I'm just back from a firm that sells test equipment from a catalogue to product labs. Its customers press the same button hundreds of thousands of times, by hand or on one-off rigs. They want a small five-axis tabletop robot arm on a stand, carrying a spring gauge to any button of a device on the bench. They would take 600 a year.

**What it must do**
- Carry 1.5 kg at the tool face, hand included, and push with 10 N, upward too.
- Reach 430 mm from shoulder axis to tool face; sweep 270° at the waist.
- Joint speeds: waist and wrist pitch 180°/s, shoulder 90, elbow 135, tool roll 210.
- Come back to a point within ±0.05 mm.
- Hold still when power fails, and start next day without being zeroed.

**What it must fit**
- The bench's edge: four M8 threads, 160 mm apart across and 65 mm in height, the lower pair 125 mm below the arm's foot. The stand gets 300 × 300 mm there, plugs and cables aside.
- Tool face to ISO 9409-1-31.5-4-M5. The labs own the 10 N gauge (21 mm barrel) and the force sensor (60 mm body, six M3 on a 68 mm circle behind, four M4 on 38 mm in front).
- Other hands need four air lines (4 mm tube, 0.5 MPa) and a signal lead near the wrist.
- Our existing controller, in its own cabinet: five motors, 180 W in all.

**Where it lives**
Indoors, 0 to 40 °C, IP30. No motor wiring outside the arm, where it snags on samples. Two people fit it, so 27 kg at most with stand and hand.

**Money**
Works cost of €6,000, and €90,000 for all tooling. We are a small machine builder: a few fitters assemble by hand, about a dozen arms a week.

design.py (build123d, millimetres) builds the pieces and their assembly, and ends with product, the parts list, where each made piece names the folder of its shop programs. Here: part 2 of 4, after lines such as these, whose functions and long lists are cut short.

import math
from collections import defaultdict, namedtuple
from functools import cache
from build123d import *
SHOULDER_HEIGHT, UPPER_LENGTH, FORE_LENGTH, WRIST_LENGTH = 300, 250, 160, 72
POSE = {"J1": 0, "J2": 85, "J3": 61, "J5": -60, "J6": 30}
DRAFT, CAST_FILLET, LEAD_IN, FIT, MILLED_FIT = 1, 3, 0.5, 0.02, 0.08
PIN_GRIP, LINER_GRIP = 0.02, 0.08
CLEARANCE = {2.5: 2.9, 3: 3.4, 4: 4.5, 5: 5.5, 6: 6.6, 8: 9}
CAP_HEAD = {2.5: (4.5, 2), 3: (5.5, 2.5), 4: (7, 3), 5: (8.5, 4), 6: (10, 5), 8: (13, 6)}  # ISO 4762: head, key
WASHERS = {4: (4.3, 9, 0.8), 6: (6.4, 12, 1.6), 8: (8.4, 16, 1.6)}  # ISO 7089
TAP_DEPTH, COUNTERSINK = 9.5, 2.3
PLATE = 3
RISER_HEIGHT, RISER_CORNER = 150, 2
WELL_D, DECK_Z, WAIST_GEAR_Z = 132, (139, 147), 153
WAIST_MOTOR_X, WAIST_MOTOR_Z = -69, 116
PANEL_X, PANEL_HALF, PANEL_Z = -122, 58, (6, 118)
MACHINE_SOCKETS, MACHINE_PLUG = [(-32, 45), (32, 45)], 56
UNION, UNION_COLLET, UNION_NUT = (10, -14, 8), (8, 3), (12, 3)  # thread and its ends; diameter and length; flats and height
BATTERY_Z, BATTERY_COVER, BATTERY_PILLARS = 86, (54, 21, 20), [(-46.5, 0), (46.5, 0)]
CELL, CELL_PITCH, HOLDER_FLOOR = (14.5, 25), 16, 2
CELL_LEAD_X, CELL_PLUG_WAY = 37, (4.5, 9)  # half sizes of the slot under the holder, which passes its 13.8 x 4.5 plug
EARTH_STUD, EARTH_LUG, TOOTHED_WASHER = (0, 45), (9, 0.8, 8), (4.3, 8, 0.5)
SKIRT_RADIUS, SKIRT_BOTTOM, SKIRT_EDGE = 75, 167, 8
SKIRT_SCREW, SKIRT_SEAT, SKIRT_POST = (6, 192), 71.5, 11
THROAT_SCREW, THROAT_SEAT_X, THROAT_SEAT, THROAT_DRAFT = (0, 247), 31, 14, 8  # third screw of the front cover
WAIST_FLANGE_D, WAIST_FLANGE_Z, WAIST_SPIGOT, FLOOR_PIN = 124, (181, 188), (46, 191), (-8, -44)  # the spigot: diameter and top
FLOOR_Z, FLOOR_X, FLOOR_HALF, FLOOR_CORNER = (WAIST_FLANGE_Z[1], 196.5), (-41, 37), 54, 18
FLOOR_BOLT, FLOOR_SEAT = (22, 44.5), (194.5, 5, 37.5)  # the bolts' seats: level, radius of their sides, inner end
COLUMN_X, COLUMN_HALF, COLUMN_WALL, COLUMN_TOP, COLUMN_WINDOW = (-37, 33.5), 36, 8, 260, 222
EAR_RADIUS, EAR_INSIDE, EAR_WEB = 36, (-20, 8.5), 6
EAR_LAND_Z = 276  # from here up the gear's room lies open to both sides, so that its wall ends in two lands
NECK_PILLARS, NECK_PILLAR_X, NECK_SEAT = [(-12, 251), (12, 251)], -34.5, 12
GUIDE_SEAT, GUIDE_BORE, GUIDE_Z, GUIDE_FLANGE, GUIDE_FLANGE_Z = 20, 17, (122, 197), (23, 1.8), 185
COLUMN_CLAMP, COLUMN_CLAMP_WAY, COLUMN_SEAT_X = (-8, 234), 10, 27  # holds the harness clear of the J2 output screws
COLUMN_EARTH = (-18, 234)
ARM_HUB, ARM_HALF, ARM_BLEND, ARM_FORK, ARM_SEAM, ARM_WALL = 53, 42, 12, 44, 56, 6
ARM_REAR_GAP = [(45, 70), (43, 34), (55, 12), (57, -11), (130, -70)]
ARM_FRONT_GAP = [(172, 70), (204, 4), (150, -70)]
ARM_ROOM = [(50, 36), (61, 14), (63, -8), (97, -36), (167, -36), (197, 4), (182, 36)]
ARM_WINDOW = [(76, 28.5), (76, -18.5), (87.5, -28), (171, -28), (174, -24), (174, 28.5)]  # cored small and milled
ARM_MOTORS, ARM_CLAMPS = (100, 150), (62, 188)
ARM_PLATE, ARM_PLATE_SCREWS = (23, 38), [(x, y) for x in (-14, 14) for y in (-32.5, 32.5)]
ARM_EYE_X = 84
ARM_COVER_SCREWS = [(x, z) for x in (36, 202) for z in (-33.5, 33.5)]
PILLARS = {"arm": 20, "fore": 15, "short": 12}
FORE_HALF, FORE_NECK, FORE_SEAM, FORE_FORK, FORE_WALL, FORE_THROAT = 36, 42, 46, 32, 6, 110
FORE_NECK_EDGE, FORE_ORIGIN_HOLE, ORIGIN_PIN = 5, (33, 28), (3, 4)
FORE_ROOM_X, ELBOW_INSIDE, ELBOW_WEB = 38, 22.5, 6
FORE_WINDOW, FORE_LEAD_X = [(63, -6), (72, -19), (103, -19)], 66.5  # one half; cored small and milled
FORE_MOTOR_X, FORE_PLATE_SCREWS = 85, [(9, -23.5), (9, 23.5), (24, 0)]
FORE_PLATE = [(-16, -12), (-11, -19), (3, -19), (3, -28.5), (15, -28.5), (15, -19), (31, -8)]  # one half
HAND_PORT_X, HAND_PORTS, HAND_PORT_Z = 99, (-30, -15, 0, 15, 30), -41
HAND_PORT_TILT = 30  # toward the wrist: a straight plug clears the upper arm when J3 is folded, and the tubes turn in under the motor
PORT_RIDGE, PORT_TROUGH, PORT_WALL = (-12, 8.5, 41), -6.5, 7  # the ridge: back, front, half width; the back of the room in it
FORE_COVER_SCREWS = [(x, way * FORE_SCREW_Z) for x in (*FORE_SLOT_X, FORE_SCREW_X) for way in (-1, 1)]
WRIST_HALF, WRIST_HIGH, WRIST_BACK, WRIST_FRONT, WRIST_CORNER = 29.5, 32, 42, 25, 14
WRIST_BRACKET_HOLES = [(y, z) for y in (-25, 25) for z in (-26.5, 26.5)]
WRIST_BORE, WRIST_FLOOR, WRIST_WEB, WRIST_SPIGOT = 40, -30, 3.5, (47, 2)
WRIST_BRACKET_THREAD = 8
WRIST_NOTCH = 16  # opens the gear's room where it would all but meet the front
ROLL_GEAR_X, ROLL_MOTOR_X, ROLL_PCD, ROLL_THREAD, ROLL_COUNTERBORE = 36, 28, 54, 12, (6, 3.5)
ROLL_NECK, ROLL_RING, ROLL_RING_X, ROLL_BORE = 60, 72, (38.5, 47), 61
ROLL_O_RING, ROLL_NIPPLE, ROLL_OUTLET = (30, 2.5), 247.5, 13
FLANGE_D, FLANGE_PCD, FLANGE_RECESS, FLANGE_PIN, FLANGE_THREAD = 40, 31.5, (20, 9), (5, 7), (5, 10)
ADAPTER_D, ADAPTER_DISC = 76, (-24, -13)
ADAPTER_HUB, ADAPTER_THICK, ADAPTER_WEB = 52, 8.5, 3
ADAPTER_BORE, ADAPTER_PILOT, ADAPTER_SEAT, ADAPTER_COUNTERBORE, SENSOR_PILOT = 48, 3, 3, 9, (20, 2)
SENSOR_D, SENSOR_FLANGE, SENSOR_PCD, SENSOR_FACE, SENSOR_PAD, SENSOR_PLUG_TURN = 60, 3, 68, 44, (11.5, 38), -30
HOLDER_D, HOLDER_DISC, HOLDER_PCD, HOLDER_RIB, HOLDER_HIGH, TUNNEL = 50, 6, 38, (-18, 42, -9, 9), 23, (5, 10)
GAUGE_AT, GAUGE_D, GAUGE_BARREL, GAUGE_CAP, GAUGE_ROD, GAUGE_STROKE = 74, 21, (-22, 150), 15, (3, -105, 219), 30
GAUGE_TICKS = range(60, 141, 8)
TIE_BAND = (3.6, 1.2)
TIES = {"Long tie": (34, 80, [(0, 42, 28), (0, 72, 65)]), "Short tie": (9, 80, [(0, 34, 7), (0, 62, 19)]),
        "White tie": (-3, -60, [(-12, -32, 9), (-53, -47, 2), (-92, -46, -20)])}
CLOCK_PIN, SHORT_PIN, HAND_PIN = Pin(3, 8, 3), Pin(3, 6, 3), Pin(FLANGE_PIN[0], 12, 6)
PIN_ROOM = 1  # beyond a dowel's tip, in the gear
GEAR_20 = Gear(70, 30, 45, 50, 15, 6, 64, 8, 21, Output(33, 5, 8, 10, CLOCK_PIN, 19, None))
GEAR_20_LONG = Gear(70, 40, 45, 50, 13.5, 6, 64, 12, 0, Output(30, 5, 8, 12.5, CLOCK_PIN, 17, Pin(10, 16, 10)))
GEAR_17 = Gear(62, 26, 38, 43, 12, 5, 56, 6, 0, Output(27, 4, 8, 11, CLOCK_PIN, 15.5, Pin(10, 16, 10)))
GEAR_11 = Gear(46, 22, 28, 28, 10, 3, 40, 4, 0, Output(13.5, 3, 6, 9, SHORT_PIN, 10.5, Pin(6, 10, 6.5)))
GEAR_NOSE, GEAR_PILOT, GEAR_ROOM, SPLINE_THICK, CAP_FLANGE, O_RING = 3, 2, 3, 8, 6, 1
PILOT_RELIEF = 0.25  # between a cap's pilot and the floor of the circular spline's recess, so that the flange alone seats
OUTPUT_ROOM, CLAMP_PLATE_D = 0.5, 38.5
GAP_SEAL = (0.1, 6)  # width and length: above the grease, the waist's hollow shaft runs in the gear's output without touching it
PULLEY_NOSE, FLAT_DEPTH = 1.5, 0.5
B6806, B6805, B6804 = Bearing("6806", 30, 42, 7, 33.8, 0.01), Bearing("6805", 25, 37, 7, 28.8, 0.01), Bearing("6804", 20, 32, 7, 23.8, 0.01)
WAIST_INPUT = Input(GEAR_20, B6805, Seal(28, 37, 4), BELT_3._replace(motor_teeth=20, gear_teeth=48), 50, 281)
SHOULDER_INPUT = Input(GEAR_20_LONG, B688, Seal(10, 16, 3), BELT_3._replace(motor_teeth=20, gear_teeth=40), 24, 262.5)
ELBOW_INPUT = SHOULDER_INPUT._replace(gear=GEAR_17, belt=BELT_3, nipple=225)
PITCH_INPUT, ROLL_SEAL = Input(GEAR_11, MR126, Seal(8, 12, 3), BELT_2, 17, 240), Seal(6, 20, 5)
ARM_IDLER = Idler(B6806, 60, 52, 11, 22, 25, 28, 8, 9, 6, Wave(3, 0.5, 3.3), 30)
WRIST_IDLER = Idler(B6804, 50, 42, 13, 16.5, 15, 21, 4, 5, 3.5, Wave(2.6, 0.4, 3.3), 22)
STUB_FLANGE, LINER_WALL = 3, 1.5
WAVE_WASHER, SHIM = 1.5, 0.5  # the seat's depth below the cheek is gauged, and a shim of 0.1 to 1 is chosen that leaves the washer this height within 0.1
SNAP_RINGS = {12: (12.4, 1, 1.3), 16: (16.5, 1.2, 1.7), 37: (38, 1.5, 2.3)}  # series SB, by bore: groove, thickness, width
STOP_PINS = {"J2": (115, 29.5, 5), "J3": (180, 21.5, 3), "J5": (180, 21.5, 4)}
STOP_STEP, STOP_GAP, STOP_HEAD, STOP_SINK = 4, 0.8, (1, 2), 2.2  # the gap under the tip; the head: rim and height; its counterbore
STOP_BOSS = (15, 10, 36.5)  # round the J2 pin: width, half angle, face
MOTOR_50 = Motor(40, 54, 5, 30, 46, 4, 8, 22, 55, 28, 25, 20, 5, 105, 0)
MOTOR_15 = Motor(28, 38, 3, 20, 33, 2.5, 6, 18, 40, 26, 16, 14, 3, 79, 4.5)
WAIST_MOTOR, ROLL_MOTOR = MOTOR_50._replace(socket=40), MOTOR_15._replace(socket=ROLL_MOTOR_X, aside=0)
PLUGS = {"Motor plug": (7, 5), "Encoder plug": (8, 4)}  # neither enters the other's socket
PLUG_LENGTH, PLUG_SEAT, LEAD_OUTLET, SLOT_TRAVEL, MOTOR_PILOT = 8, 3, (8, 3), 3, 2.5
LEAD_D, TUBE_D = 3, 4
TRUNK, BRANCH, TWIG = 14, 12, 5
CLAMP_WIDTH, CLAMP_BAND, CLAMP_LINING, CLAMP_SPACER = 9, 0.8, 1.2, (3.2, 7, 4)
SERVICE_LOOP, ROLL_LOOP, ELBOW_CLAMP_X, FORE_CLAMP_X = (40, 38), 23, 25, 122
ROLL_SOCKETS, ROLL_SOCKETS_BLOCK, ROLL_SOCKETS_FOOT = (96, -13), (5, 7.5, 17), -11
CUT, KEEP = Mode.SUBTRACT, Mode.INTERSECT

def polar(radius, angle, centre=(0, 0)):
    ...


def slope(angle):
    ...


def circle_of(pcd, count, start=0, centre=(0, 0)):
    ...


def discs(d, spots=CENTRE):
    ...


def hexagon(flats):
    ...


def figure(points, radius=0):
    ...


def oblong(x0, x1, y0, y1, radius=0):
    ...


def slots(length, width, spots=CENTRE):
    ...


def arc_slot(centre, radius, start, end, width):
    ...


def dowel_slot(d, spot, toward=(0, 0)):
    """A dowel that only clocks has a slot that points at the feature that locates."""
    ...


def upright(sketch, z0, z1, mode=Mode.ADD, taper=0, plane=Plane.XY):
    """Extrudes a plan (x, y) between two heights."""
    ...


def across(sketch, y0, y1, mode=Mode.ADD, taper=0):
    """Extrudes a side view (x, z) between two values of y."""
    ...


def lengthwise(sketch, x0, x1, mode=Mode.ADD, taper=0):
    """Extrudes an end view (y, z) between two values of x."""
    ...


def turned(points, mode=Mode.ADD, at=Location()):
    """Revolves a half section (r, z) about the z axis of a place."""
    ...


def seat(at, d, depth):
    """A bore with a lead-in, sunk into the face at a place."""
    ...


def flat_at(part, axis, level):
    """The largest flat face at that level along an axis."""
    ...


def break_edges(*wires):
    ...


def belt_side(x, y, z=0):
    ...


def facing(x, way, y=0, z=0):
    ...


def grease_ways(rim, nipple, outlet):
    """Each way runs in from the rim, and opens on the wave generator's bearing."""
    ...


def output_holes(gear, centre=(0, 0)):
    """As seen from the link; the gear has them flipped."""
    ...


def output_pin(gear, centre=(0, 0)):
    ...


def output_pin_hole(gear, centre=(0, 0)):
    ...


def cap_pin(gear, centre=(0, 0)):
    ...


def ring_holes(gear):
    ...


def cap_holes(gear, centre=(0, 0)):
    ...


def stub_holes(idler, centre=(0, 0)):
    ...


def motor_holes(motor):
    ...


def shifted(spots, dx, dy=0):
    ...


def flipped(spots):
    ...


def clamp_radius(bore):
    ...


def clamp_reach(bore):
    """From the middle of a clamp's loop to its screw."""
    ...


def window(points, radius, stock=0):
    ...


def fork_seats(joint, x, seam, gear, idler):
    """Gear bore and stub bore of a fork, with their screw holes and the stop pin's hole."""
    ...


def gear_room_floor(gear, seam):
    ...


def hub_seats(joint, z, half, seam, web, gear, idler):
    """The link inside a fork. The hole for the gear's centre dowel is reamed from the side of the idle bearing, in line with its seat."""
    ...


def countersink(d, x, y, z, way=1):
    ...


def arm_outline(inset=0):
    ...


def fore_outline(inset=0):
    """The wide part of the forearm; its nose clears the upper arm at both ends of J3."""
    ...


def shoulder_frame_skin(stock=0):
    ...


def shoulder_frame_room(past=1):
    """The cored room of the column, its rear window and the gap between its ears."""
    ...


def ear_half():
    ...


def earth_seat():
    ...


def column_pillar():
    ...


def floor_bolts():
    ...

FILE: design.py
def make_shoulder_frame():
    with BuildPart() as p:
        add(shoulder_frame_skin())
        add(shoulder_frame_room(), mode=CUT)
        seat(Pos(0, 0, FLOOR_Z[0]) * Rot(180, 0, 0), WAIST_SPIGOT[0], FLOOR_Z[1] + 1 - FLOOR_Z[0])
        upright(dowel_slot(CLOCK_PIN.d, FLOOR_PIN), FLOOR_Z[0], FLOOR_Z[0] + CLOCK_PIN.proud + 0.5, CUT)
        upright(discs(CLEARANCE[6], floor_bolts()), *FLOOR_Z, CUT)
        level, radius, end = FLOOR_SEAT
        half = WASHERS[6][1] / 2 + radius
        for x, y in floor_bolts():
            across(oblong(x - half, x + half, level, level + 3 * radius, radius), math.copysign(end, y), math.copysign(SKIRT_RADIUS, y), CUT)
        hub_seats("J2", SHOULDER_HEIGHT, ear_half(), ARM_SEAM, EAR_WEB, GEAR_20_LONG, ARM_IDLER)
        across(oblong(*COLUMN_X, EAR_LAND_Z, SHOULDER_HEIGHT), gear_room_floor(GEAR_20_LONG, ARM_SEAM), COLUMN_HALF, CUT)
        for way in (-1, 1):
            across(discs(3, [SKIRT_SCREW]), way * SKIRT_SEAT, way * (SKIRT_SEAT - TAP_DEPTH), CUT)
        lengthwise(discs(NECK_SEAT, NECK_PILLARS), COLUMN_X[0], NECK_PILLAR_X, CUT)
        lengthwise(discs(3, NECK_PILLARS), COLUMN_X[0], NECK_PILLAR_X + TAP_DEPTH, CUT)
        lengthwise(earth_seat(), COLUMN_X[0], NECK_PILLAR_X, CUT)
        lengthwise(discs(4, [COLUMN_EARTH]), COLUMN_X[0], 0, CUT)
        lengthwise(discs(COLUMN_CLAMP_WAY, [column_pillar()]), COLUMN_X[0], COLUMN_SEAT_X, CUT)
        lengthwise(discs(THROAT_SEAT, [THROAT_SCREW]), THROAT_SEAT_X, COLUMN_X[1], CUT)
        lengthwise(discs(3, [column_pillar(), THROAT_SCREW]), 0, COLUMN_X[1], CUT)
    return p.part


def make_sleeve(bore, outer, length):
    with BuildPart() as p:
        with BuildSketch():
            Circle(outer / 2)
            if bore:
                Circle(bore / 2, mode=CUT)
        extrude(amount=length)
    return p.part


def guide_section():
    """Outside and bore (r, z); the tube is pressed into the waist flange up to its collar, and both mouths are eased for the leads."""
    r, grip, bore, rim = GUIDE_SEAT / 2, (GUIDE_SEAT + LINER_GRIP) / 2, GUIDE_BORE / 2, GUIDE_FLANGE[0] / 2
    over, top = GUIDE_FLANGE_Z - GUIDE_Z[0], GUIDE_Z[1] - GUIDE_Z[0]
    under = over - GUIDE_FLANGE[1]
    return ([(r - 0.3, 0), (r, 0.3), (r, under), (rim, under), (rim, over), (grip, over), (grip, top - 1), (r - 0.3, top)],
            [(bore + 0.8, 0), (bore, 2), (bore, top - 2), (bore + 0.8, top)])


def make_guide_tube():
    outside, inside = guide_section()
    with BuildPart() as p:
        turned(outside + inside[::-1])
    return p.part


# ================================================================ upper arm
@cache
def upper_arm_skin(stock=0):
    with BuildPart() as p:
        across(arm_outline(-ARM_SEAM * slope(DRAFT)), 0, -ARM_SEAM - stock, taper=DRAFT)
        mirror(about=Plane.XZ)
    return p.part


def fork_gap(sketch, half):
    with BuildPart() as p:
        across(sketch, 0, -half, taper=DRAFT)
        fillet(p.edges().group_by(Axis.Y)[0], CAST_FILLET - 1)
        mirror(about=Plane.XZ)
    return p.part


def arm_gaps():
    back, front = -ARM_HUB - 17, UPPER_LENGTH + ARM_HALF + 17
    rear, elbow = (fork_gap(figure([(x, gap[0][1]), *gap, (x, gap[-1][1])], 8), ARM_FORK) for x, gap in ((back, ARM_REAR_GAP), (front, ARM_FRONT_GAP)))
    (width, half, face), pin = STOP_BOSS, STOP_PINS["J2"][0]
    with BuildPart() as p:
        add(rear)
        across(arc_slot((0, 0), ARM_IDLER.stop_radius, pin - half, pin + half, width), -face, -ARM_SEAM, CUT)
    return [p.part, elbow]


def arm_window(stock=0):
    return window(ARM_WINDOW, 6, stock)


def arm_clamp_screws():
    return [(x, -clamp_reach(bore)) for x, bore in zip(ARM_CLAMPS, (TRUNK, BRANCH))]


@cache
def upper_arm_room(stock=0, past=1):
    with BuildPart() as p:
        across(figure(ARM_ROOM, 6), -ARM_FORK, ARM_FORK)
        fillet(p.edges().filter_by(Plane.XZ), 3)
        across(arm_window(stock), -ARM_SEAM - past, ARM_SEAM + past)
    return p.part


def make_upper_arm():
    with BuildPart() as p:
        add(upper_arm_skin())
        add(upper_arm_room(), mode=CUT)
        add(arm_gaps(), mode=CUT)
        fork_seats("J2", 0, ARM_SEAM, GEAR_20_LONG, ARM_IDLER)
        fork_seats("J3", UPPER_LENGTH, ARM_SEAM, GEAR_17, ARM_IDLER)
        for way in (-1, 1):
            across(discs(3, ARM_COVER_SCREWS), way * ARM_SEAM, way * (ARM_SEAM - TAP_DEPTH), CUT)
        for x in ARM_MOTORS:
            across(discs(4, shifted(ARM_PLATE_SCREWS, x)), ARM_SEAM, ARM_SEAM - TAP_DEPTH, CUT)
        across(discs(3, arm_clamp_screws()), -ARM_SEAM, TAP_DEPTH - ARM_SEAM, CUT)
        upright(discs(6, [(ARM_EYE_X, 0)]), 0, ARM_HUB, CUT)  # for the transport bracket
    return p.part


# ================================================================ forearm
def port_section(back, front, low, high, radius=0):
    """A side view (x, z), measured along the seat of the hand's ports and inward from it."""
    return Pos(HAND_PORT_X, HAND_PORT_Z) * Rot(0, 0, HAND_PORT_TILT) * oblong(back, front, low, high, radius)


@cache
def forearm_skin(stock=0):
    swell = FORE_SEAM * slope(DRAFT)
    with BuildPart() as p:
        across(slots(FORE_THROAT, 2 * (FORE_HALF + swell), [(FORE_THROAT / 2, 0)]), 0, -FORE_NECK, taper=DRAFT)
        fillet(p.edges().group_by(Axis.Y)[0], FORE_NECK_EDGE)
        across(fore_outline(-swell), 0, -FORE_SEAM - stock, taper=DRAFT)
        across(port_section(*PORT_RIDGE[:2], -1 - stock, 2 * PORT_WALL), 0, -PORT_RIDGE[2], taper=DRAFT)
        mirror(about=Plane.XZ)
    return p.part


def forearm_gap():
    return fork_gap(oblong(FORE_THROAT, FORE_LENGTH + FORE_HALF + 17, -FORE_HALF - 17, FORE_HALF + 17, 8), FORE_FORK)


def forearm_window(stock=0):
    return window(FORE_WINDOW + flipped(FORE_WINDOW[::-1]), 4.5, stock)


def port_plane():
    return Plane(Pos(HAND_PORT_X, 0, HAND_PORT_Z) * Rot(0, -HAND_PORT_TILT, 0))


def elbow_clamp_screw():
    return ELBOW_CLAMP_X, clamp_reach(BRANCH), -FORE_HALF - 0.7


def roll_lead_screws():
    """For the clamp's pillar and the socket block's foot."""
    x, z = ROLL_SOCKETS
    return [(FORE_CLAMP_X, z + clamp_reach(TWIG)), (x, z + ROLL_SOCKETS_FOOT)]


@cache
def forearm_room(stock=0, past=1):
    high, half = FORE_HALF - FORE_WALL, FORE_NECK - FORE_WALL
    with BuildPart() as p:
        across(oblong(FORE_ROOM_X, FORE_THROAT - FORE_WALL, -high, high), -half, half)
        fillet(p.edges(), CAST_FILLET)
        across(slots(FORE_ROOM_X + 5, 2 * high, [((FORE_ROOM_X + 5) / 2, 0)]), -ELBOW_INSIDE, ELBOW_INSIDE)
        across(port_section(PORT_TROUGH, PORT_RIDGE[1], PORT_WALL, 3 * PORT_WALL, 1.5), -half, half)
        across(forearm_window(stock), -FORE_SEAM - past, FORE_SEAM + past)
    return p.part


def port_seat():
    back, front, half = PORT_RIDGE
    return oblong(back - 3, front + 0.5, -half - 7, half + 7, 7)


def make_forearm():
    with BuildPart() as p:
        add(forearm_skin())
        add(forearm_room(), mode=CUT)
        add(forearm_gap(), mode=CUT)
        hub_seats("J3", 0, FORE_NECK, ARM_SEAM, ELBOW_WEB, GEAR_17, ARM_IDLER)
        fork_seats("J5", FORE_LENGTH, FORE_SEAM, GEAR_11, WRIST_IDLER)
        for way in (-1, 1):
            across(discs(3, FORE_COVER_SCREWS), way * FORE_SEAM, way * (FORE_SEAM - TAP_DEPTH), CUT)
        across(discs(3, shifted(FORE_PLATE_SCREWS, FORE_MOTOR_X)), FORE_SEAM, FORE_SEAM - TAP_DEPTH, CUT)
        across(discs(3, roll_lead_screws()), -FORE_SEAM, TAP_DEPTH - FORE_SEAM, CUT)
        across(discs(ORIGIN_PIN[0], [FORE_ORIGIN_HOLE]), -FORE_NECK, ORIGIN_PIN[1] - FORE_NECK, CUT)
        upright(port_seat(), -FORE_HALF, 0, CUT, plane=port_plane())
        for y in HAND_PORTS:
            upright(discs(UNION[0] if y else 8, [(0, y)]), 0, PORT_WALL + 1, CUT, plane=port_plane())
        upright(discs(CLEARANCE[3], [elbow_clamp_screw()[:2]]), -ARM_HUB, 0, CUT)
        countersink(3, *elbow_clamp_screw(), -1)
    return p.part


# ================================================================ wrist
def wrist_outline():
    with BuildSketch() as s:
        Circle(WRIST_BACK)
        add(oblong(-2 * WRIST_BACK, WRIST_FRONT, -WRIST_HIGH, WRIST_HIGH), mode=KEEP)
        fillet([v for v in s.vertices() if v.X < 0], WRIST_CORNER)
    return s.sketch


def roll_holes():
    return circle_of(ROLL_PCD, 4, 45)


def make_wrist_housing():
    r, high = (WRIST_SPIGOT[0] - MILLED_FIT) / 2, WRIST_SPIGOT[1]
    with BuildPart() as p:
        across(wrist_outline(), -WRIST_HALF, WRIST_HALF)
        break_edges(*(flat_at(p, *face).outer_wire() for face in ((Axis.Y, -WRIST_HALF), (Axis.Y, WRIST_HALF), (Axis.X, WRIST_FRONT))))
        turned([(0, 0), (r, 0), (r, high), (0, high)], at=facing(WRIST_FRONT, 1))
        lengthwise(discs(WRIST_BORE), WRIST_FLOOR, WRIST_FRONT + high, CUT)
        hub_seats("J5", 0, WRIST_HALF, FORE_SEAM, WRIST_WEB, GEAR_11, WRIST_IDLER)
        across(oblong(0, WRIST_FRONT, -WRIST_NOTCH / 2, WRIST_NOTCH / 2), gear_room_floor(GEAR_11, FORE_SEAM), WRIST_HALF, CUT)
        lengthwise(discs(3, roll_holes()), WRIST_FRONT - ROLL_THREAD, WRIST_FRONT, CUT)
        lengthwise(discs(3, WRIST_BRACKET_HOLES), WRIST_FRONT - WRIST_BRACKET_THREAD, WRIST_FRONT, CUT)
    return p.part


def roll_housing_section():
    """Outside, rear bore and front bore (r, z); z runs back from the gear's seat, which is bored in one chucking with the motor's pilot."""
    front, step, back = ROLL_GEAR_X - ROLL_RING_X[1], ROLL_GEAR_X - ROLL_RING_X[0], ROLL_GEAR_X - WRIST_FRONT
    ring, neck, spigot, motor = ROLL_RING / 2, ROLL_NECK / 2, WRIST_SPIGOT[0] / 2, ROLL_GEAR_X - ROLL_MOTOR_X
    outside = [(ring - LEAD_IN, front), (ring, front + LEAD_IN), (ring, step - LEAD_IN), (ring - LEAD_IN, step), (neck, step), (neck, back)]
    rear = [(spigot + LEAD_IN, back), (spigot, back - LEAD_IN), (spigot, motor), (MOTOR_15.pilot / 2 + LEAD_IN, motor),
            (MOTOR_15.pilot / 2, motor - LEAD_IN)]
    ledge, gear = step - 2.5, GEAR_11.outer / 2
    inside = [(MOTOR_15.pilot / 2, 0), (gear, 0), (gear, ledge + LEAD_IN), (gear + LEAD_IN, ledge), (ROLL_BORE / 2, ledge), (ROLL_BORE / 2, front)]
    return outside, rear, inside


def make_roll_housing():
    outside, rear, inside = roll_housing_section()
    motor = ROLL_GEAR_X - ROLL_MOTOR_X
    with BuildPart() as p:
        turned(outside + rear + inside)
        upright(discs(CLEARANCE[3], roll_holes() + ring_holes(GEAR_11)), -TAP_DEPTH, 2 * motor, CUT)
        upright(discs(ROLL_COUNTERBORE[0], ring_holes(GEAR_11)), motor - ROLL_COUNTERBORE[1], motor, CUT)
        upright(discs(MOTOR_15.screw, flipped(motor_holes(MOTOR_15))), 1, motor, CUT)
        grease_ways(ROLL_NECK / 2, ROLL_NIPPLE, ROLL_OUTLET)
        lengthwise(discs(4, [(0, hub_end(GEAR_11) + 2.25)]), -ROLL_RING, 0, CUT)  # way for the key to the wave generator's set screw
    return p.part


def flange_section():
    """Outside, tool recess and gear pilot (r, z); z = 0 is the tool face."""
    r, recess, pilot = FLANGE_D / 2, FLANGE_RECESS[0] / 2, GEAR_11.flange / 2
    face = ROLL_GEAR_X + GEAR_11.length - WRIST_LENGTH
    back = face - GEAR_PILOT
    return ([(r - LEAD_IN, 0), (r, -LEAD_IN), (r, back)],
            [(recess + LEAD_IN, 0), (recess, -LEAD_IN), (recess, -FLANGE_RECESS[1]), (4, -FLANGE_RECESS[1])],
            [(pilot + LEAD_IN, back), (pilot, back + LEAD_IN), (pilot, face), (4, face)])


def flange_holes():
    return circle_of(FLANGE_PCD, 4, 45)


def make_tool_flange():
    outside, recess, pilot = flange_section()
    with BuildPart() as p:
        turned(outside + pilot + recess[::-1])
        upright(discs(CLEARANCE[3], output_holes(GEAR_11)), outside[-1][1], 0, CUT)
        upright(output_pin_hole(GEAR_11), outside[-1][1], pilot[-1][1] + SHORT_PIN.length - SHORT_PIN.proud, CUT)
        upright(discs(FLANGE_THREAD[0], flange_holes()), -FLANGE_THREAD[1], 0, CUT)
        upright(discs(FLANGE_PIN[0], [(FLANGE_PCD / 2, 0)]), -FLANGE_PIN[1], 0, CUT)
    return p.part


# ================================================================ hand
def adapter_section():
    r, hub, bore, pilot, (back, face) = ADAPTER_D / 2, ADAPTER_HUB / 2, ADAPTER_BORE / 2, (FLANGE_D + FIT) / 2, ADAPTER_DISC
    return ([(r - 1, back), (r, back + 1), (r, face - LEAD_IN), (r - LEAD_IN, face), (hub, face), (hub, ADAPTER_THICK - LEAD_IN), (hub - LEAD_IN, ADAPTER_THICK)],
            [(bore, back), (bore, face - ADAPTER_WEB), (pilot + LEAD_IN, face - ADAPTER_WEB), (pilot + LEAD_IN, -ADAPTER_PILOT), (pilot, LEAD_IN - ADAPTER_PILOT),
             (pilot, 0), (SENSOR_PILOT[0] / 2, 0), (SENSOR_PILOT[0] / 2, ADAPTER_THICK)])


def sensor_holes():
    return circle_of(SENSOR_PCD, 6, SENSOR_PLUG_TURN)


def make_hand_adapter():
    outside, inside = adapter_section()
    with BuildPart() as p:
        turned(outside + inside[::-1])
        upright(discs(CLEARANCE[5], flange_holes()), 0, ADAPTER_THICK, CUT)
        upright(discs(ADAPTER_COUNTERBORE, flange_holes()), ADAPTER_SEAT, ADAPTER_THICK, CUT)
        upright(dowel_slot(FLANGE_PIN[0], (FLANGE_PCD / 2, 0)), 0, ADAPTER_THICK, CUT)
        upright(discs(3, sensor_holes()), ADAPTER_DISC[1] - TAP_DEPTH, ADAPTER_DISC[1], CUT)
    return p.part


def holder_holes():
    return circle_of(HOLDER_PCD, 4, 45)


def make_force_sensor():
    r, back, bell, floor = SENSOR_D / 2, ADAPTER_DISC[1], ADAPTER_HUB / 2 + 0.5, ADAPTER_THICK + 0.5
    pilot, high = (SENSOR_PILOT[0] - FIT) / 2, SENSOR_PILOT[1] - 0.5
    with BuildPart() as p:
        turned([(0, ADAPTER_THICK - high), (pilot, ADAPTER_THICK - high), (pilot, floor), (bell, floor), (bell, back),
                (ADAPTER_D / 2 - 0.5, back), (ADAPTER_D / 2 - 0.5, back + SENSOR_FLANGE),
                (r, back + SENSOR_FLANGE), (r, SENSOR_FACE - 5), (r - 2, SENSOR_FACE - 3), (HOLDER_D / 2, SENSOR_FACE - 3),
                (HOLDER_D / 2, SENSOR_FACE), (pilot, SENSOR_FACE), (pilot, SENSOR_FACE + high), (0, SENSOR_FACE + high)])
        upright(Rot(0, 0, SENSOR_PLUG_TURN) * oblong(-9, 9, 0, r + 2, 2), *SENSOR_PAD)  # pad for the plug
        upright(discs(CLEARANCE[3], sensor_holes()), back, back + SENSOR_FLANGE, CUT)
        upright(discs(4, holder_holes()), SENSOR_FACE - 8, SENSOR_FACE, CUT)
    return p.part


def make_sensor_plug():
    with BuildPart() as p:
        upright(oblong(-7, 7, 0, 10, 3), 0, 24)
        chamfer(p.edges().group_by(Axis.Z)[-1], 1)
    return p.part


def vee_root():
    return GAUGE_AT - SENSOR_FACE - GAUGE_D / math.sqrt(2)


def holder_outline():
    with BuildSketch() as s:
        Circle(HOLDER_D / 2)
        add(oblong(*HOLDER_RIB))
        fillet([v for v in s.vertices() if 0 < v.X < HOLDER_D / 2], 6)
    return s.sketch


def make_probe_holder():
    root, half = vee_root(), HOLDER_HIGH - vee_root()
    with BuildPart() as p:
        upright(holder_outline(), 0, HOLDER_DISC)
        upright(oblong(*HOLDER_RIB), 0, HOLDER_HIGH)
        lengthwise(figure([(0, root), (half, HOLDER_HIGH), (-half, HOLDER_HIGH)]), *HOLDER_RIB[:2], CUT)
        across(discs(TUNNEL[0], [(x, TUNNEL[1]) for x, *_ in TIES.values()]), *HOLDER_RIB[2:], CUT)
        upright(discs(CLEARANCE[4], holder_holes()), 0, HOLDER_DISC, CUT)
        seat(Rot(180, 0, 0), *SENSOR_PILOT)
    return p.part


def make_gauge_barrel():
    r, rod, (low, high) = GAUGE_D / 2, GAUGE_ROD[0] / 2 + 0.05, GAUGE_BARREL
    stop = low + 12 + GAUGE_STROKE
    with BuildPart() as p:
        turned([(rod, low), (r - 3, low), (r, low + 4), (r, high), (9, high), (9, high + 8), (rod, high + 8), (rod, high - 4), (6, high - 4), (6, stop), (8, stop), (8, low + 8), (rod, low + 8)])
        for z in GAUGE_TICKS:
            upright(oblong(r - 0.8, r + 1, -r, r), z - 0.4, z + 0.4, CUT)
        across(oblong(-2, 2, 45, 101, 1.5), -r - 1, -r + 1.5, CUT)
    return p.part


def make_gauge_cap():
    r, rod = GAUGE_D / 2 + 1, GAUGE_ROD[0] / 2 + 0.05
    with BuildPart() as p:
        turned([(rod, 9), (9, 9), (9, 0), (r, 0), (r, GAUGE_CAP - 2), (r - 2, GAUGE_CAP), (4, GAUGE_CAP), (4, GAUGE_CAP + 5), (rod, GAUGE_CAP + 5)])
    return p.part


def make_gauge_rod():
    d, low, high = GAUGE_ROD
    with BuildPart() as p:
        with BuildLine(Plane.YZ):
            FilletPolyline((0, low), (0, high), (11, high - 3), radius=d)
        with BuildSketch(Plane.XY.offset(low)):
            Circle(d / 2)
        sweep()
        upright(discs(15.8), GAUGE_BARREL[0] + 8, GAUGE_BARREL[0] + 12)
    return p.part


def make_gauge_spring():
    return make_sleeve(9, 11, GAUGE_BARREL[1] - GAUGE_BARREL[0] - 16)


def make_cable_tie(bearing, tail):
    wide, thick = TIE_BAND
    r, half = GAUGE_D / 2, HOLDER_RIB[3]
    back = SENSOR_FACE + TUNNEL[1] + math.sqrt(TUNNEL[0] ** 2 - wide ** 2) / 2 - GAUGE_AT
    touch = polar(r, math.degrees(math.atan2(half, back) - math.acos(r / math.hypot(back, half))))
    with BuildPart() as p:
        with BuildSketch() as loop:
            with BuildLine():
                Polyline(touch, (back, half), (back, -half), (touch[0], -touch[1]))
                ThreePointArc((touch[0], -touch[1]), (r, 0), touch)
            inside = make_face()
            offset(amount=thick)
            add(inside, mode=CUT)
        extrude(amount=wide / 2, both=True)
        upright(Rot(0, 0, bearing) * oblong(r + 0.3, r + 6, -3, 3), -3, 3)
        with BuildLine() as path:
            Spline((*polar(r + 4, bearing), 0), *tail)
        with BuildSketch(Plane(path.line @ 0, x_dir=(path.line % 0).cross(Vector(1, -1, 0.5)), z_dir=path.line % 0)):
            Rectangle(wide, thick)
        sweep(path=path.line)
    return p.part


# ================================================================ joint pieces
def pilot_section(gear):
    """The pilot that enters the circular spline, with its relief and the O-ring's rebate."""
    nose, rebate, pilot = gear.pitch / 2 - 0.5, gear.pitch / 2 + 2, (gear.pitch + 7 - FIT) / 2
    relief, gland = PILOT_RELIEF - GEAR_PILOT, 0.8 * O_RING - GEAR_PILOT
    return [(nose, -GEAR_PILOT), (nose, relief), (rebate, relief), (rebate, gland), (pilot, gland), (pilot, 0)]


def bearing_start(drive):
    """The shaft seal lies in the mouth of the cap, and the circlip between it and the bearings."""
    return drive.seal.width - GEAR_PILOT + SNAP_RINGS[drive.bearing.outer][1] + 0.1


def pulley_start(drive):
    return bearing_start(drive) + 2 * drive.bearing.width


def pulley_length(belt, flanged=False):
    return PULLEY_NOSE + belt.width + (1 + 2 * belt.rim if flanged else 1.5)


def pulley_middle(belt, flanged=False):
    return (PULLEY_NOSE + pulley_length(belt, flanged)) / 2


def pulley_radius(belt, teeth):
    return teeth * belt.pitch / (2 * math.pi) - belt.pitch_line


def hub_end(gear):
    return -2.5 - gear.cam - 4.5


def cap_rim(gear):
    return (gear.outer + 15) / 2


def grease_outlet(gear):
    return gear.pitch / 2 - 3


def cap_section(drive):
    """Outside and bore (r, z) of a gear cap; z = 0 is its seat."""
    rim, boss, bore, end = cap_rim(drive.gear), (drive.boss - FIT) / 2, drive.bearing.outer / 2, pulley_start(drive)
    outside = [*pilot_section(drive.gear), (rim, 0), (rim, CAP_FLANGE), (boss, CAP_FLANGE), (boss, end + 1 - LEAD_IN), (boss - LEAD_IN, end + 1)]
    return outside, [(bore + 0.3, -GEAR_PILOT), (bore, 0.3 - GEAR_PILOT), (bore, end), (bore - 1, end), (bore - 1, end + 1)]


def circlip_groove(drive):
    """Diameter, and the two flanks."""
    return SNAP_RINGS[drive.bearing.outer][0], drive.seal.width - GEAR_PILOT, bearing_start(drive)

def make_gear_cap(drive):
    outside, inside = cap_section(drive)
    groove, *flanks = circlip_groove(drive)
    with BuildPart() as p:
        turned(outside + inside[::-1])
        upright(discs(groove), *flanks, CUT)
        upright(discs(CLEARANCE[3], ring_holes(drive.gear) + cap_holes(drive.gear)), 0, CAP_FLANGE, CUT)
        upright(dowel_slot(CLOCK_PIN.d, cap_pin(drive.gear)), 0, CAP_FLANGE, CUT)
        grease_ways(cap_rim(drive.gear), drive.nipple, grease_outlet(drive.gear))
    return p.part


def make_waist_gear_cap():
    return make_gear_cap(WAIST_INPUT)


def make_shoulder_gear_cap():
    return make_gear_cap(SHOULDER_INPUT)


def make_elbow_gear_cap():
    return make_gear_cap(ELBOW_INPUT)


def make_pitch_gear_cap():
    return make_gear_cap(PITCH_INPUT)


def shaft_section(drive):
    """The seal runs on the collar between the wave generator and the bearings."""
    r, journal, collar = drive.bearing.bore / 2, (drive.bearing.bore + drive.bearing.grip) / 2, drive.seal.shaft / 2
    gear, step, high = drive.gear, bearing_start(drive), pulley_start(drive) + pulley_length(drive.belt)
    low = gear.race - gear.length - GAP_SEAL[1] if gear.bore else hub_end(gear)
    return [(r - 0.3, low), (r, low + 0.3), (r, -2.5), (collar - 0.3, -2.5), (collar, -2), (collar, step), (journal, step),
            (journal, pulley_start(drive) - 0.5), (r, pulley_start(drive)), (r, high - 0.3), (r - 0.3, high)]


def shaft_flats(drive):
    """Stretches of the flats under the two set screws."""
    return (hub_end(drive.gear), hub_end(drive.gear) + 4.5), (pulley_start(drive) + 2, pulley_start(drive) + pulley_length(drive.belt))


def make_input_shaft(drive):
    outside, r = shaft_section(drive), drive.bearing.bore / 2
    with BuildPart() as p:
        turned([(drive.gear.bore / 2, outside[0][1]), *outside, (drive.gear.bore / 2, outside[-1][1])])
        for stretch in shaft_flats(drive):
            upright(oblong(r - FLAT_DEPTH, r + 1, -r, r), *stretch, CUT)
    return p.part


def make_waist_input_shaft():
    return make_input_shaft(WAIST_INPUT)


def make_arm_input_shaft():
    return make_input_shaft(ELBOW_INPUT)


def make_pitch_input_shaft():
    return make_input_shaft(PITCH_INPUT)


def stub_section(idler):
    journal, collar, pilot = (idler.bearing.bore + idler.bearing.grip) / 2, idler.bearing.bore / 2 + 1.5, (idler.bearing.outer + 1 - FIT) / 2
    end, bore, rim = -idler.reach - idler.bearing.width, idler.bore / 2, idler.flange / 2
    return ([(journal - LEAD_IN, end), (journal, end + LEAD_IN), (journal, -idler.reach), (collar, -idler.reach), (collar, -idler.pilot),
             (pilot - LEAD_IN, -idler.pilot), (pilot, LEAD_IN - idler.pilot), (pilot, 0), (rim, 0), (rim, STUB_FLANGE)],
            [(bore + LEAD_IN, end), (bore, end + LEAD_IN), (bore, 0), (bore + STUB_FLANGE, STUB_FLANGE)])


def make_idle_stub(idler):
    outside, inside = stub_section(idler)
    with BuildPart() as p:
        turned(outside + inside[::-1])
        upright(discs(CLEARANCE[3], stub_holes(idler)), 0, STUB_FLANGE, CUT)
    return p.part


def make_arm_idle_stub():
    return make_idle_stub(ARM_IDLER)


def make_wrist_idle_stub():
    return make_idle_stub(WRIST_IDLER)


def liner_section(idler):
    """Outside and bore (r, z) of the sleeve that keeps the harness off a stub's steel; its bell seats in the stub's mouth"""
    r, bore, end = (idler.bore + LINER_GRIP) / 2, idler.bore / 2 - LINER_WALL, -idler.reach - idler.bearing.width - LEAD_IN
    rim, top = idler.bore / 2 + STUB_FLANGE, STUB_FLANGE + 1
    return ([(r - 0.3, end), (r, end + 1), (r, LINER_GRIP / 2), (rim, STUB_FLANGE), (rim, top)],
            [(bore + LEAD_IN, end), (bore, end + 1.5), (bore, -2), (bore + 1.2, 1), (rim - 0.8, top)])


def make_stub_liner(idler):
    outside, inside = liner_section(idler)
    with BuildPart() as p:
        turned(outside + inside[::-1])
    return p.part


def make_arm_stub_liner():
    return make_stub_liner(ARM_IDLER)


def make_wrist_stub_liner():
    return make_stub_liner(WRIST_IDLER)


def stop_pin_section(joint, idler, stock=0):
    """(r, z) from the tip to the top; z = 0 is under the head."""
    r, head, tip = (idler.pin - FIT) / 2 + stock, idler.pin / 2 + STOP_HEAD[0], -STOP_PINS[joint][1]
    return [(r - 0.3 - stock, tip), (r, tip + 0.3 + stock), (r, 0), (head, 0), (head, STOP_HEAD[1])]


def puller_thread(idler):
    """Diameter and depth."""
    return idler.pin // 2, idler.pin + 1


def make_stop_pin(joint, idler):
    """Tempered to 48 HRC it yields at 1400 MPa, against 900 when peak torque drives it on its stop.
    It slides into the cheek down to its head, which the stub's flange shuts in; a screw in its thread draws it out again"""
    section, (d, depth), top = stop_pin_section(joint, idler), puller_thread(idler), STOP_HEAD[1]
    with BuildPart() as p:
        turned([(0, section[0][1]), *section, (0, top)])
        upright(discs(d), top - depth, top, CUT)
    return p.part


def make_shoulder_stop_pin():
    return make_stop_pin("J2", ARM_IDLER)


def make_elbow_stop_pin():
    return make_stop_pin("J3", ARM_IDLER)


def make_wrist_stop_pin():
    return make_stop_pin("J5", WRIST_IDLER)


def clamp_plate_blank(gear):
    """Spreads the load of a gear's output screws over the casting"""
    return discs(CLAMP_PLATE_D) - discs(gear.out.centre.d + 2)


def make_clamp_plate(gear):
    with BuildPart() as p:
        upright(clamp_plate_blank(gear), 0, PLATE)
        upright(discs(CLEARANCE[gear.out.screw], output_holes(gear)), 0, PLATE, CUT)
    return p.part


def make_shoulder_clamp_plate():
    return make_clamp_plate(GEAR_20_LONG)


def make_elbow_clamp_plate():
    return make_clamp_plate(GEAR_17)


def motor_plate_blank(motor):
    shape, screw, spots = (oblong(-ARM_PLATE[0], ARM_PLATE[0], -ARM_PLATE[1], ARM_PLATE[1], 4), 4, ARM_PLATE_SCREWS) if motor is MOTOR_50 else (
        figure(FORE_PLATE + flipped(FORE_PLATE[::-1]), 3), 3, FORE_PLATE_SCREWS)
    with BuildSketch() as s:
        add(shape)
        Circle(motor.pilot / 2 + 0.15, mode=CUT)
        add(slots(SLOT_TRAVEL, CLEARANCE[screw], spots), mode=CUT)
    return s.sketch


def make_motor_plate(motor):
    with BuildPart() as p:
        upright(motor_plate_blank(motor), 0, motor.plate)
        upright(discs(motor.screw, motor_holes(motor)), 0, motor.plate, CUT)
    return p.part


def make_arm_motor_plate():
    return make_motor_plate(MOTOR_50)


def make_pitch_motor_plate():
    return make_motor_plate(MOTOR_15)


# ================================================================ strain wave gear units
def raceway(gear, gap=0):
    r, low, high = gear.flange / 2 + gap, 6 - gear.length, gear.race - gear.length - 0.5
    return [(r, low), (r + (high - low) / 2, (low + high) / 2), (r, high)]


def make_output_ring(gear):
    r, face, bore = (gear.flange - FIT) / 2, -gear.length, gear.bore / 2
    with BuildPart() as p:
        turned([(bore, face), (r - LEAD_IN, face), (r, face + LEAD_IN), *raceway(gear, -FIT / 2), (r, face + gear.race), (bore, face + gear.race)])
        upright(discs(gear.out.screw, flipped(output_holes(gear))), face, face + gear.out.thread, CUT)
        upright(dowel_slot(gear.out.clock.d, *flipped([output_pin(gear)])), face, face + gear.out.clock.proud + PIN_ROOM, CUT)
        if gear.out.centre:
            seat(Pos(0, 0, face) * Rot(180, 0, 0), gear.out.centre.d + FIT, gear.out.centre.proud + PIN_ROOM)
        if gear.bore:
            upright(discs(B6805.bore + 2 * GAP_SEAL[0]), face + gear.race - GAP_SEAL[1] - 1, 0, CUT)
    return p.part


def make_shaft_seal(seal):
    """Its lip and its open side face the grease, at z = 0."""
    r, outer, high = seal.shaft / 2, seal.outer / 2, seal.width
    with BuildPart() as p:
        turned([(r + 0.4, high), (outer, high), (outer, 0), (outer - 0.7, 0), (outer - 0.7, high - 1), (r + 0.9, high - 1), (r + 0.5, 0.4), (r, 0.8)])
    return p.part


def make_outer_ring(gear):
    r, face, inner, top = (gear.outer - FIT) / 2, GEAR_NOSE - gear.length, gear.flange / 2 + 0.03, gear.race - gear.length - 0.3
    with BuildPart() as p:
        turned([(inner + 3, face), (r - LEAD_IN, face), (r, face + LEAD_IN), (r, -SPLINE_THICK), (gear.pitch / 2 + 1, -SPLINE_THICK),
                (gear.pitch / 2 + 1, top), (inner, top), *raceway(gear, 0.03)[::-1], (inner, face + 2.5), (inner + 3, face + 2.5)])
        upright(discs(3, ring_holes(gear)), -SPLINE_THICK - 9, -SPLINE_THICK, CUT)
    return p.part


def make_lip_seal(gear):
    r, face = gear.flange / 2 + 0.03, GEAR_NOSE - gear.length
    with BuildPart() as p:
        turned([(r + 0.5, face), (r + 3, face), (r + 3, face + 2.5), (r + 2, face + 2.5), (r + 2, face + 1), (r + 1, face + 1), (r + 0.6, face + 2.2), (r, face + 2)])
    return p.part


def make_circular_spline(gear):
    r, teeth, recess = (gear.outer - FIT) / 2, gear.pitch / 2 + 0.1, (gear.pitch + 7) / 2
    with BuildPart() as p:
        turned([(teeth, -SPLINE_THICK), (r, -SPLINE_THICK), (r, 0), (recess, 0), (recess, -GEAR_PILOT), (teeth, -GEAR_PILOT)])
        upright(discs(CLEARANCE[3], ring_holes(gear)), -SPLINE_THICK, 0, CUT)
    return p.part


def make_flexspline(gear):
    r, floor, bore, boss = gear.pitch / 2, gear.race - gear.length, B6805.bore / 2 + 1 if gear.bore else 0, 0.35 * gear.pitch
    with BuildPart() as p:
        turned([(bore, floor), (r, floor), (r, -2.5), (r - 0.6, -2.5), (r - 0.6, floor + 0.4), (boss, floor + 0.4), (boss, floor + 1.5), (bore, floor + 1.5)])
    return p.part


def make_wave_generator(gear, shaft):
    r, cam, end = shaft / 2, gear.pitch / 2 - 0.65, hub_end(gear)
    with BuildPart() as p:
        turned([(r, end), (r + 4.5, end), (r + 4.5, end + 4.5), (cam, end + 4.5), (cam, -2.5), (r, -2.5)])
        lengthwise(discs(3, [(0, end + 2.25)]), 0, r + 5, CUT)
    return p.part


def cap_o_ring(gear):
    return gear.pitch + 4, O_RING


def make_o_ring(bore, cord):
    with BuildPart() as p:
        Torus((bore + cord) / 2, cord / 2)
    return p.part


# ================================================================ motors, pulleys and belts
def motor_section(motor, relieved=True):
    with BuildSketch() as s:
        Rectangle(motor.frame, motor.frame)
        Circle(motor.corner / 2, mode=KEEP)
        if relieved:
            with PolarLocations(motor.pcd / 2 + 5, 4, 45):
                SlotCenterToCenter(10, CAP_HEAD[motor.screw][0] + 1, mode=CUT)
    return s.sketch


def motor_sockets(motor):
    """Floors of the power and encoder sockets; z points out along the lead."""
    if motor.frame == MOTOR_50.frame:
        return [Pos(x, -motor.frame / 2 - 3.5, -motor.socket) * Rot(180, 0, 0) for x in (-5, 5)]
    return [Pos(-2, motor.aside + y, -motor.socket) * Rot(180, 0, 0) for y in (-3.5, 3.5)]


def plug_section(size, tight=0):
    wide, high = size[0] / 2 + tight, size[1] / 2 + tight
    return figure([(-wide, -high), (wide, -high), (wide, high - 1.5), (wide - 1.5, high), (-wide, high)])


def plug_seats(sockets):
    for size, socket in zip(PLUGS.values(), sockets):
        upright(plug_section(size), 0, PLUG_SEAT, CUT, plane=Plane(socket))


def make_motor_stator(motor):
    with BuildPart() as p:
        upright(motor_section(motor, False), -motor.flange, 0)
        upright(motor_section(motor), -motor.stator, -motor.flange)
        upright(discs(motor.pilot - FIT), 0, MOTOR_PILOT)
        if motor.frame == MOTOR_50.frame:
            upright(oblong(-10, 10, -motor.frame / 2 - 7, -motor.frame / 2), -motor.socket - PLUG_SEAT, -28)
        upright(discs(motor.rotor + 0.6), 6 - motor.stator, -6, CUT)
        upright(discs(motor.shaft + 0.06), -motor.stator, 3, CUT)
        upright(discs(CLEARANCE[motor.screw], motor_holes(motor)), -motor.flange, 0, CUT)
        if motor is ROLL_MOTOR:  # its leads are potted in an outlet, and end in plugs on the forearm
            lengthwise(discs(LEAD_OUTLET[0], [(0, -motor.socket)]), -motor.frame / 2 - LEAD_OUTLET[1], -motor.frame / 2)
        else:
            plug_seats(motor_sockets(motor))
    return p.part


def make_motor_rotor(motor, braked=True):
    r, tail = motor.shaft / 2, -motor.stator - motor.brake * braked
    with BuildPart() as p:
        upright(discs(motor.shaft), tail - 6, motor.reach)
        upright(discs(motor.rotor), 6.1 - motor.stator, -6.1)
        if braked:
            upright(discs(0.65 * motor.frame), tail + 7, tail + 9)
        upright(discs(0.55 * motor.frame), tail - 7, tail - 6)  # code disc
        upright(oblong(r - FLAT_DEPTH, r + 1, -r, r), 8, motor.reach, CUT)
    return p.part


def make_motor_brake(motor):
    with BuildPart() as p:
        upright(motor_section(motor), -motor.brake, 0)
        upright(discs(motor.shaft + 2), -motor.brake, 0, CUT)
        upright(discs(0.65 * motor.frame + 1), 6.8 - motor.brake, 9.2 - motor.brake, CUT)
    return p.part


def make_motor_encoder(motor):
    with BuildPart() as p:
        upright(motor_section(motor), -motor.encoder, 0)
        upright(discs(0.65 * motor.frame), -9, 0, CUT)
        if motor is MOTOR_15:
            plug_seats(Pos(0, 0, motor.stator + motor.brake) * socket for socket in motor_sockets(motor))
    return p.part


def make_motor_plug(size):
    with BuildPart() as p:
        upright(plug_section(size, FIT), 0, PLUG_LENGTH)
    return p.part


def roll_lead_lift():
    """Of the roll motor's leads over the forearm's cheek; their clamp hangs from a pillar."""
    return PILLARS["fore"] + 2 * CLAMP_BAND - clamp_radius(TWIG)


def roll_sockets():
    return [Pos(ROLL_SOCKETS_BLOCK[0] - PLUG_SEAT, y, roll_lead_lift()) * Rot(0, 90, 0) for y in (3, -3)]


def make_socket_block():
    long, wide, high = ROLL_SOCKETS_BLOCK
    with BuildPart() as p:
        upright(oblong(-long, long, -wide, wide), 0, high)
        upright(oblong(-4, 4, ROLL_SOCKETS_FOOT - 4, 0), 0, PLATE)
        upright(discs(CLEARANCE[3], [(0, ROLL_SOCKETS_FOOT)]), 0, PLATE, CUT)
        plug_seats(roll_sockets())
    return p.part


def make_pulley(belt, teeth, bore):
    """Only the motor's pulley has flanges, so that the belt slides on and off the gear's."""
    flanged = teeth == belt.motor_teeth
    r, length = pulley_radius(belt, teeth), pulley_length(belt, flanged)
    with BuildPart() as p:
        with BuildSketch(Plane.XY.offset(PULLEY_NOSE)):
            Circle(r)
            with PolarLocations(r - 0.08 * belt.pitch, teeth):
                Circle(0.3 * belt.pitch, mode=CUT)
        extrude(amount=length - PULLEY_NOSE)
        upright(discs(bore + 2), 0, PULLEY_NOSE)
        if flanged:
            for z in (PULLEY_NOSE, length - belt.rim):
                upright(discs(2 * r + 4), z, z + belt.rim)
        upright(discs(bore), 0, length, CUT)
        lengthwise(discs(3, [(0, pulley_middle(belt, flanged))]), 0, r + 1, CUT)
    return p.part


def make_belt(belt, centres):
    """Round the gear's pulley at the origin and the motor's on +x; teeth are drawn on the free runs"""
    large, small = pulley_radius(belt, belt.gear_teeth), pulley_radius(belt, belt.motor_teeth)
    angle = math.degrees(math.acos((large - small) / centres))
    a, b = Vector(polar(large, angle)), Vector(polar(small, angle, (centres, 0)))
    teeth = [a + (b - a).normalized() * k * belt.pitch for k in range(3, int((b - a).length / belt.pitch) - 1)]
    with BuildPart() as p:
        with BuildSketch():
            with BuildLine():
                Line(a, b)
                ThreePointArc(b, (centres + small, 0), (b.X, -b.Y))
                Line((b.X, -b.Y), (a.X, -a.Y))
                ThreePointArc((a.X, -a.Y), (-large, 0), a)
            inside = make_face()
            offset(amount=2 * belt.pitch_line + 0.3)
            add(inside, mode=CUT)
            with Locations(*[(t.X, way * t.Y) for t in teeth for way in (-1, 1)]):
                Circle(0.28 * belt.pitch)
        extrude(amount=belt.width / 2, both=True)
    return p.part


# ================================================================ standard parts
def make_cap_screw(d, length):
    head, key = CAP_HEAD[d]
    with BuildPart() as p:
        turned([(0, -length), (0.38 * d, -length), (d / 2, 0.12 * d - length), (d / 2, 0), (head / 2, 0), (head / 2, 0.9 * d), (0.45 * head, d), (0, d)])
        upright(hexagon(key), 0.45 * d, d, CUT)
    return p.part


def make_button_screw(length):
    with BuildPart() as p:
        turned([(0, -length), (1.15, -length), (1.5, 0.36 - length), (1.5, 0), (2.85, 0), (2.85, 0.25), (2.6, 0.66), (1.3, 1.65), (0, 1.65)])
        upright(hexagon(2), 0.6, 2, CUT)
    return p.part


def make_countersunk_screw(d, length):
    with BuildPart() as p:
        turned([(0, -length), (0.4 * d, -length), (d / 2, 0.1 * d - length), (d / 2, -0.62 * d), (1.12 * d, 0), (0, 0)])
        upright(hexagon(0.6 * d), -0.45 * d, 0, CUT)
    return p.part


def make_set_screw(d, length):
    with BuildPart() as p:
        turned([(0, -length), (0.38 * d, -length), (d / 2, 0.12 * d - length), (d / 2, 0), (0, 0)])
        upright(hexagon(d / 2), -d / 2, 0, CUT)
    return p.part


def make_dowel(d, length):
    with BuildPart() as p:
        upright(discs(d), 0, length)
        chamfer(p.edges().filter_by(GeomType.CIRCLE), d / 10)
    return p.part


def make_pillar(length):
    with BuildPart() as p:
        upright(hexagon(5), 0, length)
        upright(discs(3), -6, 0)
        upright(discs(3), length - 8, length, CUT)
    return p.part


def make_race(bearing, seat_d, gap):
    r, w = bearing.race / 2 + gap, bearing.width
    with BuildPart() as p:
        turned([(seat_d / 2, 0), (r, 0), (r, w / 2 - 0.6), (r - 0.6, w / 2), (r, w / 2 + 0.6), (r, w), (seat_d / 2, w)])
    return p.part


def make_inner_race(bearing):
    return make_race(bearing, bearing.bore, 0)


def make_outer_race(bearing):
    return make_race(bearing, bearing.outer, 0.01)


def make_wave_washer(idler):
    (_, strip, width), r = idler.wave, idler.bearing.outer / 2 - 0.2
    swing = (WAVE_WASHER + 0.3 - strip) / 2
    wave = [(r * u, swing * (1 + 4 * u ** 3 - 3 * u)) for u in (k / 8 for k in range(-9, 10))]
    with BuildPart() as p:
        with BuildSketch(Plane.XZ):
            with BuildLine():
                under, over = Spline(*wave), Spline(*shifted(wave, 0, strip))
                for end in (0, 1):
                    Line(under @ end, over @ end)
            make_face()
        extrude(amount=r + 1, both=True)
        upright(discs(2 * r) - discs(2 * (r - width)), -1, 2 * WAVE_WASHER, KEEP)
    return p.part


def make_circlip(bearing):
    groove, thick, width = SNAP_RINGS[bearing.outer]
    with BuildPart() as p:
        with BuildSketch():
            Circle(groove / 2)
            Circle(groove / 2 - width, mode=CUT)
            add(oblong(0, bearing.outer, -width, width), mode=CUT)
        extrude(amount=thick)
    return p.part


def make_grease_nipple():
    with BuildPart() as p:
        upright(hexagon(5), 0, 3)
        upright(discs(3), -4, 0)
        turned([(0, 1.5), (1.8, 3), (0, 3)], CUT)
    return p.part


def make_hand_socket():
    with BuildPart() as p:
        upright(hexagon(10), 0, 5)
        upright(discs(8), -5, 0)
        upright(discs(9), 5, 10)
        upright(discs(6), -5, 10, CUT)
    return p.part


def union_ends():
    return UNION[1] - UNION_COLLET[1], UNION[2] + UNION_COLLET[1]


def make_air_union():
    """A collet at each end, in which a tube goes 12 deep."""
    low, high = union_ends()
    with BuildPart() as p:
        upright(discs(UNION[0]), *UNION[1:])
        upright(discs(UNION_COLLET[0]), low, high)
        for d, *ends in ((2.5, low, high), (TUBE_D, low, low + 12), (TUBE_D, high - 12, high)):
            upright(discs(d), *ends, CUT)
    return p.part


def keyed_insert(d):
    return discs(d) & oblong(-d, d, -d, d / 2 - 1.5)


def make_machine_socket(coupling, insert):
    with BuildPart() as p:
        upright(hexagon(26), 0, 4)
        upright(discs(20), -10, 0)
        upright(discs(coupling), 4, 16)
        upright(keyed_insert(insert), 8, 16, CUT)
    return p.part


def make_machine_plug(coupling, insert):
    r = coupling / 2
    with BuildPart() as p:
        turned([(r, 6), (16, 6), (16, 24), (14, 25), (14, 38), (15, 39), (15, 46), (11, 50), (8, MACHINE_PLUG), (0, MACHINE_PLUG), (0, 16), (r, 16)])
        upright(keyed_insert(insert - 0.2), 8.5, 16)
        upright(discs(2, circle_of(33, 16)), 6, 24, CUT)
    return p.part


def cell_places():
    return [Pos(CELL_PITCH * k, CELL[1] / 2, HOLDER_FLOOR + CELL[0] / 2) * Rot(90, 0, 0) for k in range(-2, 3)]


def make_battery_holder():
    half, high = 2.5 * CELL_PITCH + 0.5, CELL[1] / 2 + 3
    with BuildPart() as p:
        upright(oblong(-half, half, -high, high, 1), 0, 12)
        upright(slots(2 * BATTERY_PILLARS[1][0], 8), 0, HOLDER_FLOOR)
        upright(discs(6, [(CELL_LEAD_X, 0)]), -PLATE - 1, 0)  # the lead's outlet
        upright(discs(CLEARANCE[3], BATTERY_PILLARS), 0, HOLDER_FLOOR, CUT)
        across(discs(CELL[0], [(c.position.X, c.position.Z) for c in cell_places()]), -CELL[1] / 2, CELL[1] / 2, CUT)
    return p.part


def make_nut(d, flats, high):
    with BuildPart() as p:
        upright(hexagon(flats), 0, high)
        upright(discs(d), 0, high, CUT)
    return p.part


def make_earth_lug():
    reach, thick, barrel = EARTH_LUG
    with BuildPart() as p:
        upright(discs(8) + oblong(0, reach, -1.5, 1.5), 0, thick)
        upright(discs(3.6, [(reach, 0)]), 0, barrel)
        upright(discs(WASHERS[4][0]), 0, thick, CUT)
    return p.part


def make_clamp_band(bore):
    """The screw draws the band's two ends together, and so shuts the loop on the harness."""
    r, half = clamp_radius(bore), CLAMP_WIDTH / 2
    with BuildPart() as p:
        lengthwise(discs(2 * r, [(0, r)]), -half, half)
        upright(oblong(-half, half, -clamp_reach(bore), 0) + discs(CLAMP_WIDTH, [(0, -clamp_reach(bore))]), 0, 2 * CLAMP_BAND)
        lengthwise(discs(2 * (r - CLAMP_BAND), [(0, r)]), -half, half, CUT)
        upright(discs(CLEARANCE[3], [(0, -clamp_reach(bore))]), 0, 2 * CLAMP_BAND, CUT)
    return p.part


def make_clamp_lining(bore):
    middle = [(0, clamp_radius(bore))]
    with BuildPart() as p:
        lengthwise(discs(bore + 2 * CLAMP_LINING, middle) - discs(bore, middle), -CLAMP_WIDTH / 2, CLAMP_WIDTH / 2)
    return p.part


BASE = Pos(0, 0, RISER_HEIGHT)
SHOULDER = BASE * Rot(0, 0, POSE["J1"])
UPPER = SHOULDER * Pos(0, 0, SHOULDER_HEIGHT) * Rot(0, POSE["J2"] - 90, 0)
FORE = UPPER * Pos(UPPER_LENGTH, 0, 0) * Rot(0, POSE["J3"], 0)
WRIST = FORE * Pos(FORE_LENGTH, 0, 0) * Rot(0, POSE["J5"], 0)
ALONG_X = Plane((0, 0, 0), x_dir=(0, 0, 1), z_dir=(1, 0, 0)).location
HAND = WRIST * Pos(WRIST_LENGTH, 0, 0) * Rot(POSE["J6"], 0, 0) * ALONG_X
GAUGE = HAND * Pos(0, 0, GAUGE_AT) * ALONG_X
PANEL = BASE * facing(PANEL_X, -1)
LINKS = {"base": BASE, "shoulder": SHOULDER, "upper arm": UPPER, "forearm": FORE, "wrist": WRIST, "flange": HAND}
OVER = Rot(180, 0, 0)
UP, DOWN, OUT = (0, 0, 1), (0, 0, -1), (1, 0, 0)

# Each axis: the links it joins, the link that carries its drive, its gear (z toward the input), its motor and its ratings.
# Rated torque in N m: (motor x belt x 0.97 - drag of the shaft seal and the shielded bearings) x gear x its efficiency, and the motor's top speed
#   J1 (0.16 x 2.4 x 0.97 - 0.05) x 80 x 0.75 = 19.3, 5760 rpm      J2 (0.16 x 2 x 0.97 - 0.008) x 160 x 0.72 = 34.8, 4800 rpm
#   J3 (0.16 x 1.5 x 0.97 - 0.008) x 100 x 0.75 = 16.9, 3375 rpm    J5 (0.048 x 1.5 x 0.97 - 0.004) x 100 x 0.7 = 4.6, 4500 rpm
#   J6 (0.048 - 0.002) x 100 x 0.7 = 3.2, 3500 rpm
Joint = namedtuple("Joint", "on moves carrier name gear ratio gear_at motor motor_at rated peak speed")
AXES = {
    "J1": Joint("base", "shoulder", "base", "Waist", GEAR_20, 80, BASE * Pos(0, 0, WAIST_GEAR_Z) * OVER,
                "Waist", BASE * Pos(WAIST_MOTOR_X, 0, WAIST_MOTOR_Z), 18, 54, 180),
    "J2": Joint("shoulder", "upper arm", "upper arm", "Shoulder", GEAR_20_LONG, 160, UPPER * belt_side(0, ARM_SEAM),
                "Arm", UPPER * belt_side(ARM_MOTORS[0], ARM_SEAM), 34, 92, 90),
    "J3": Joint("upper arm", "forearm", "upper arm", "Elbow", GEAR_17, 100, UPPER * belt_side(UPPER_LENGTH, ARM_SEAM),
                "Arm", UPPER * belt_side(ARM_MOTORS[1], ARM_SEAM), 16, 37, 135),
    "J5": Joint("forearm", "wrist", "forearm", "Wrist", GEAR_11, 100, FORE * belt_side(FORE_LENGTH, FORE_SEAM),
                "Pitch", FORE * belt_side(FORE_MOTOR_X, FORE_SEAM), 4.5, 11, 180),
    "J6": Joint("wrist", "flange", "wrist", "Wrist", GEAR_11, 100, WRIST * facing(ROLL_GEAR_X, -1),
                "Roll", WRIST * facing(ROLL_GEAR_X, -1) * Pos(0, 0, ROLL_GEAR_X - ROLL_MOTOR_X) * Rot(0, 180, 0), 3, 9, 210),
}
OUTPUTS = {"J1": SHOULDER * Pos(0, 0, WAIST_GEAR_Z) * OVER, "J2": SHOULDER * belt_side(0, ARM_SEAM, SHOULDER_HEIGHT), "J3": FORE * belt_side(0, ARM_SEAM),
           "J5": WRIST * belt_side(0, FORE_SEAM), "J6": HAND * Pos(0, 0, ROLL_GEAR_X - WRIST_LENGTH) * OVER}  # each gear, as seen from the link on its output
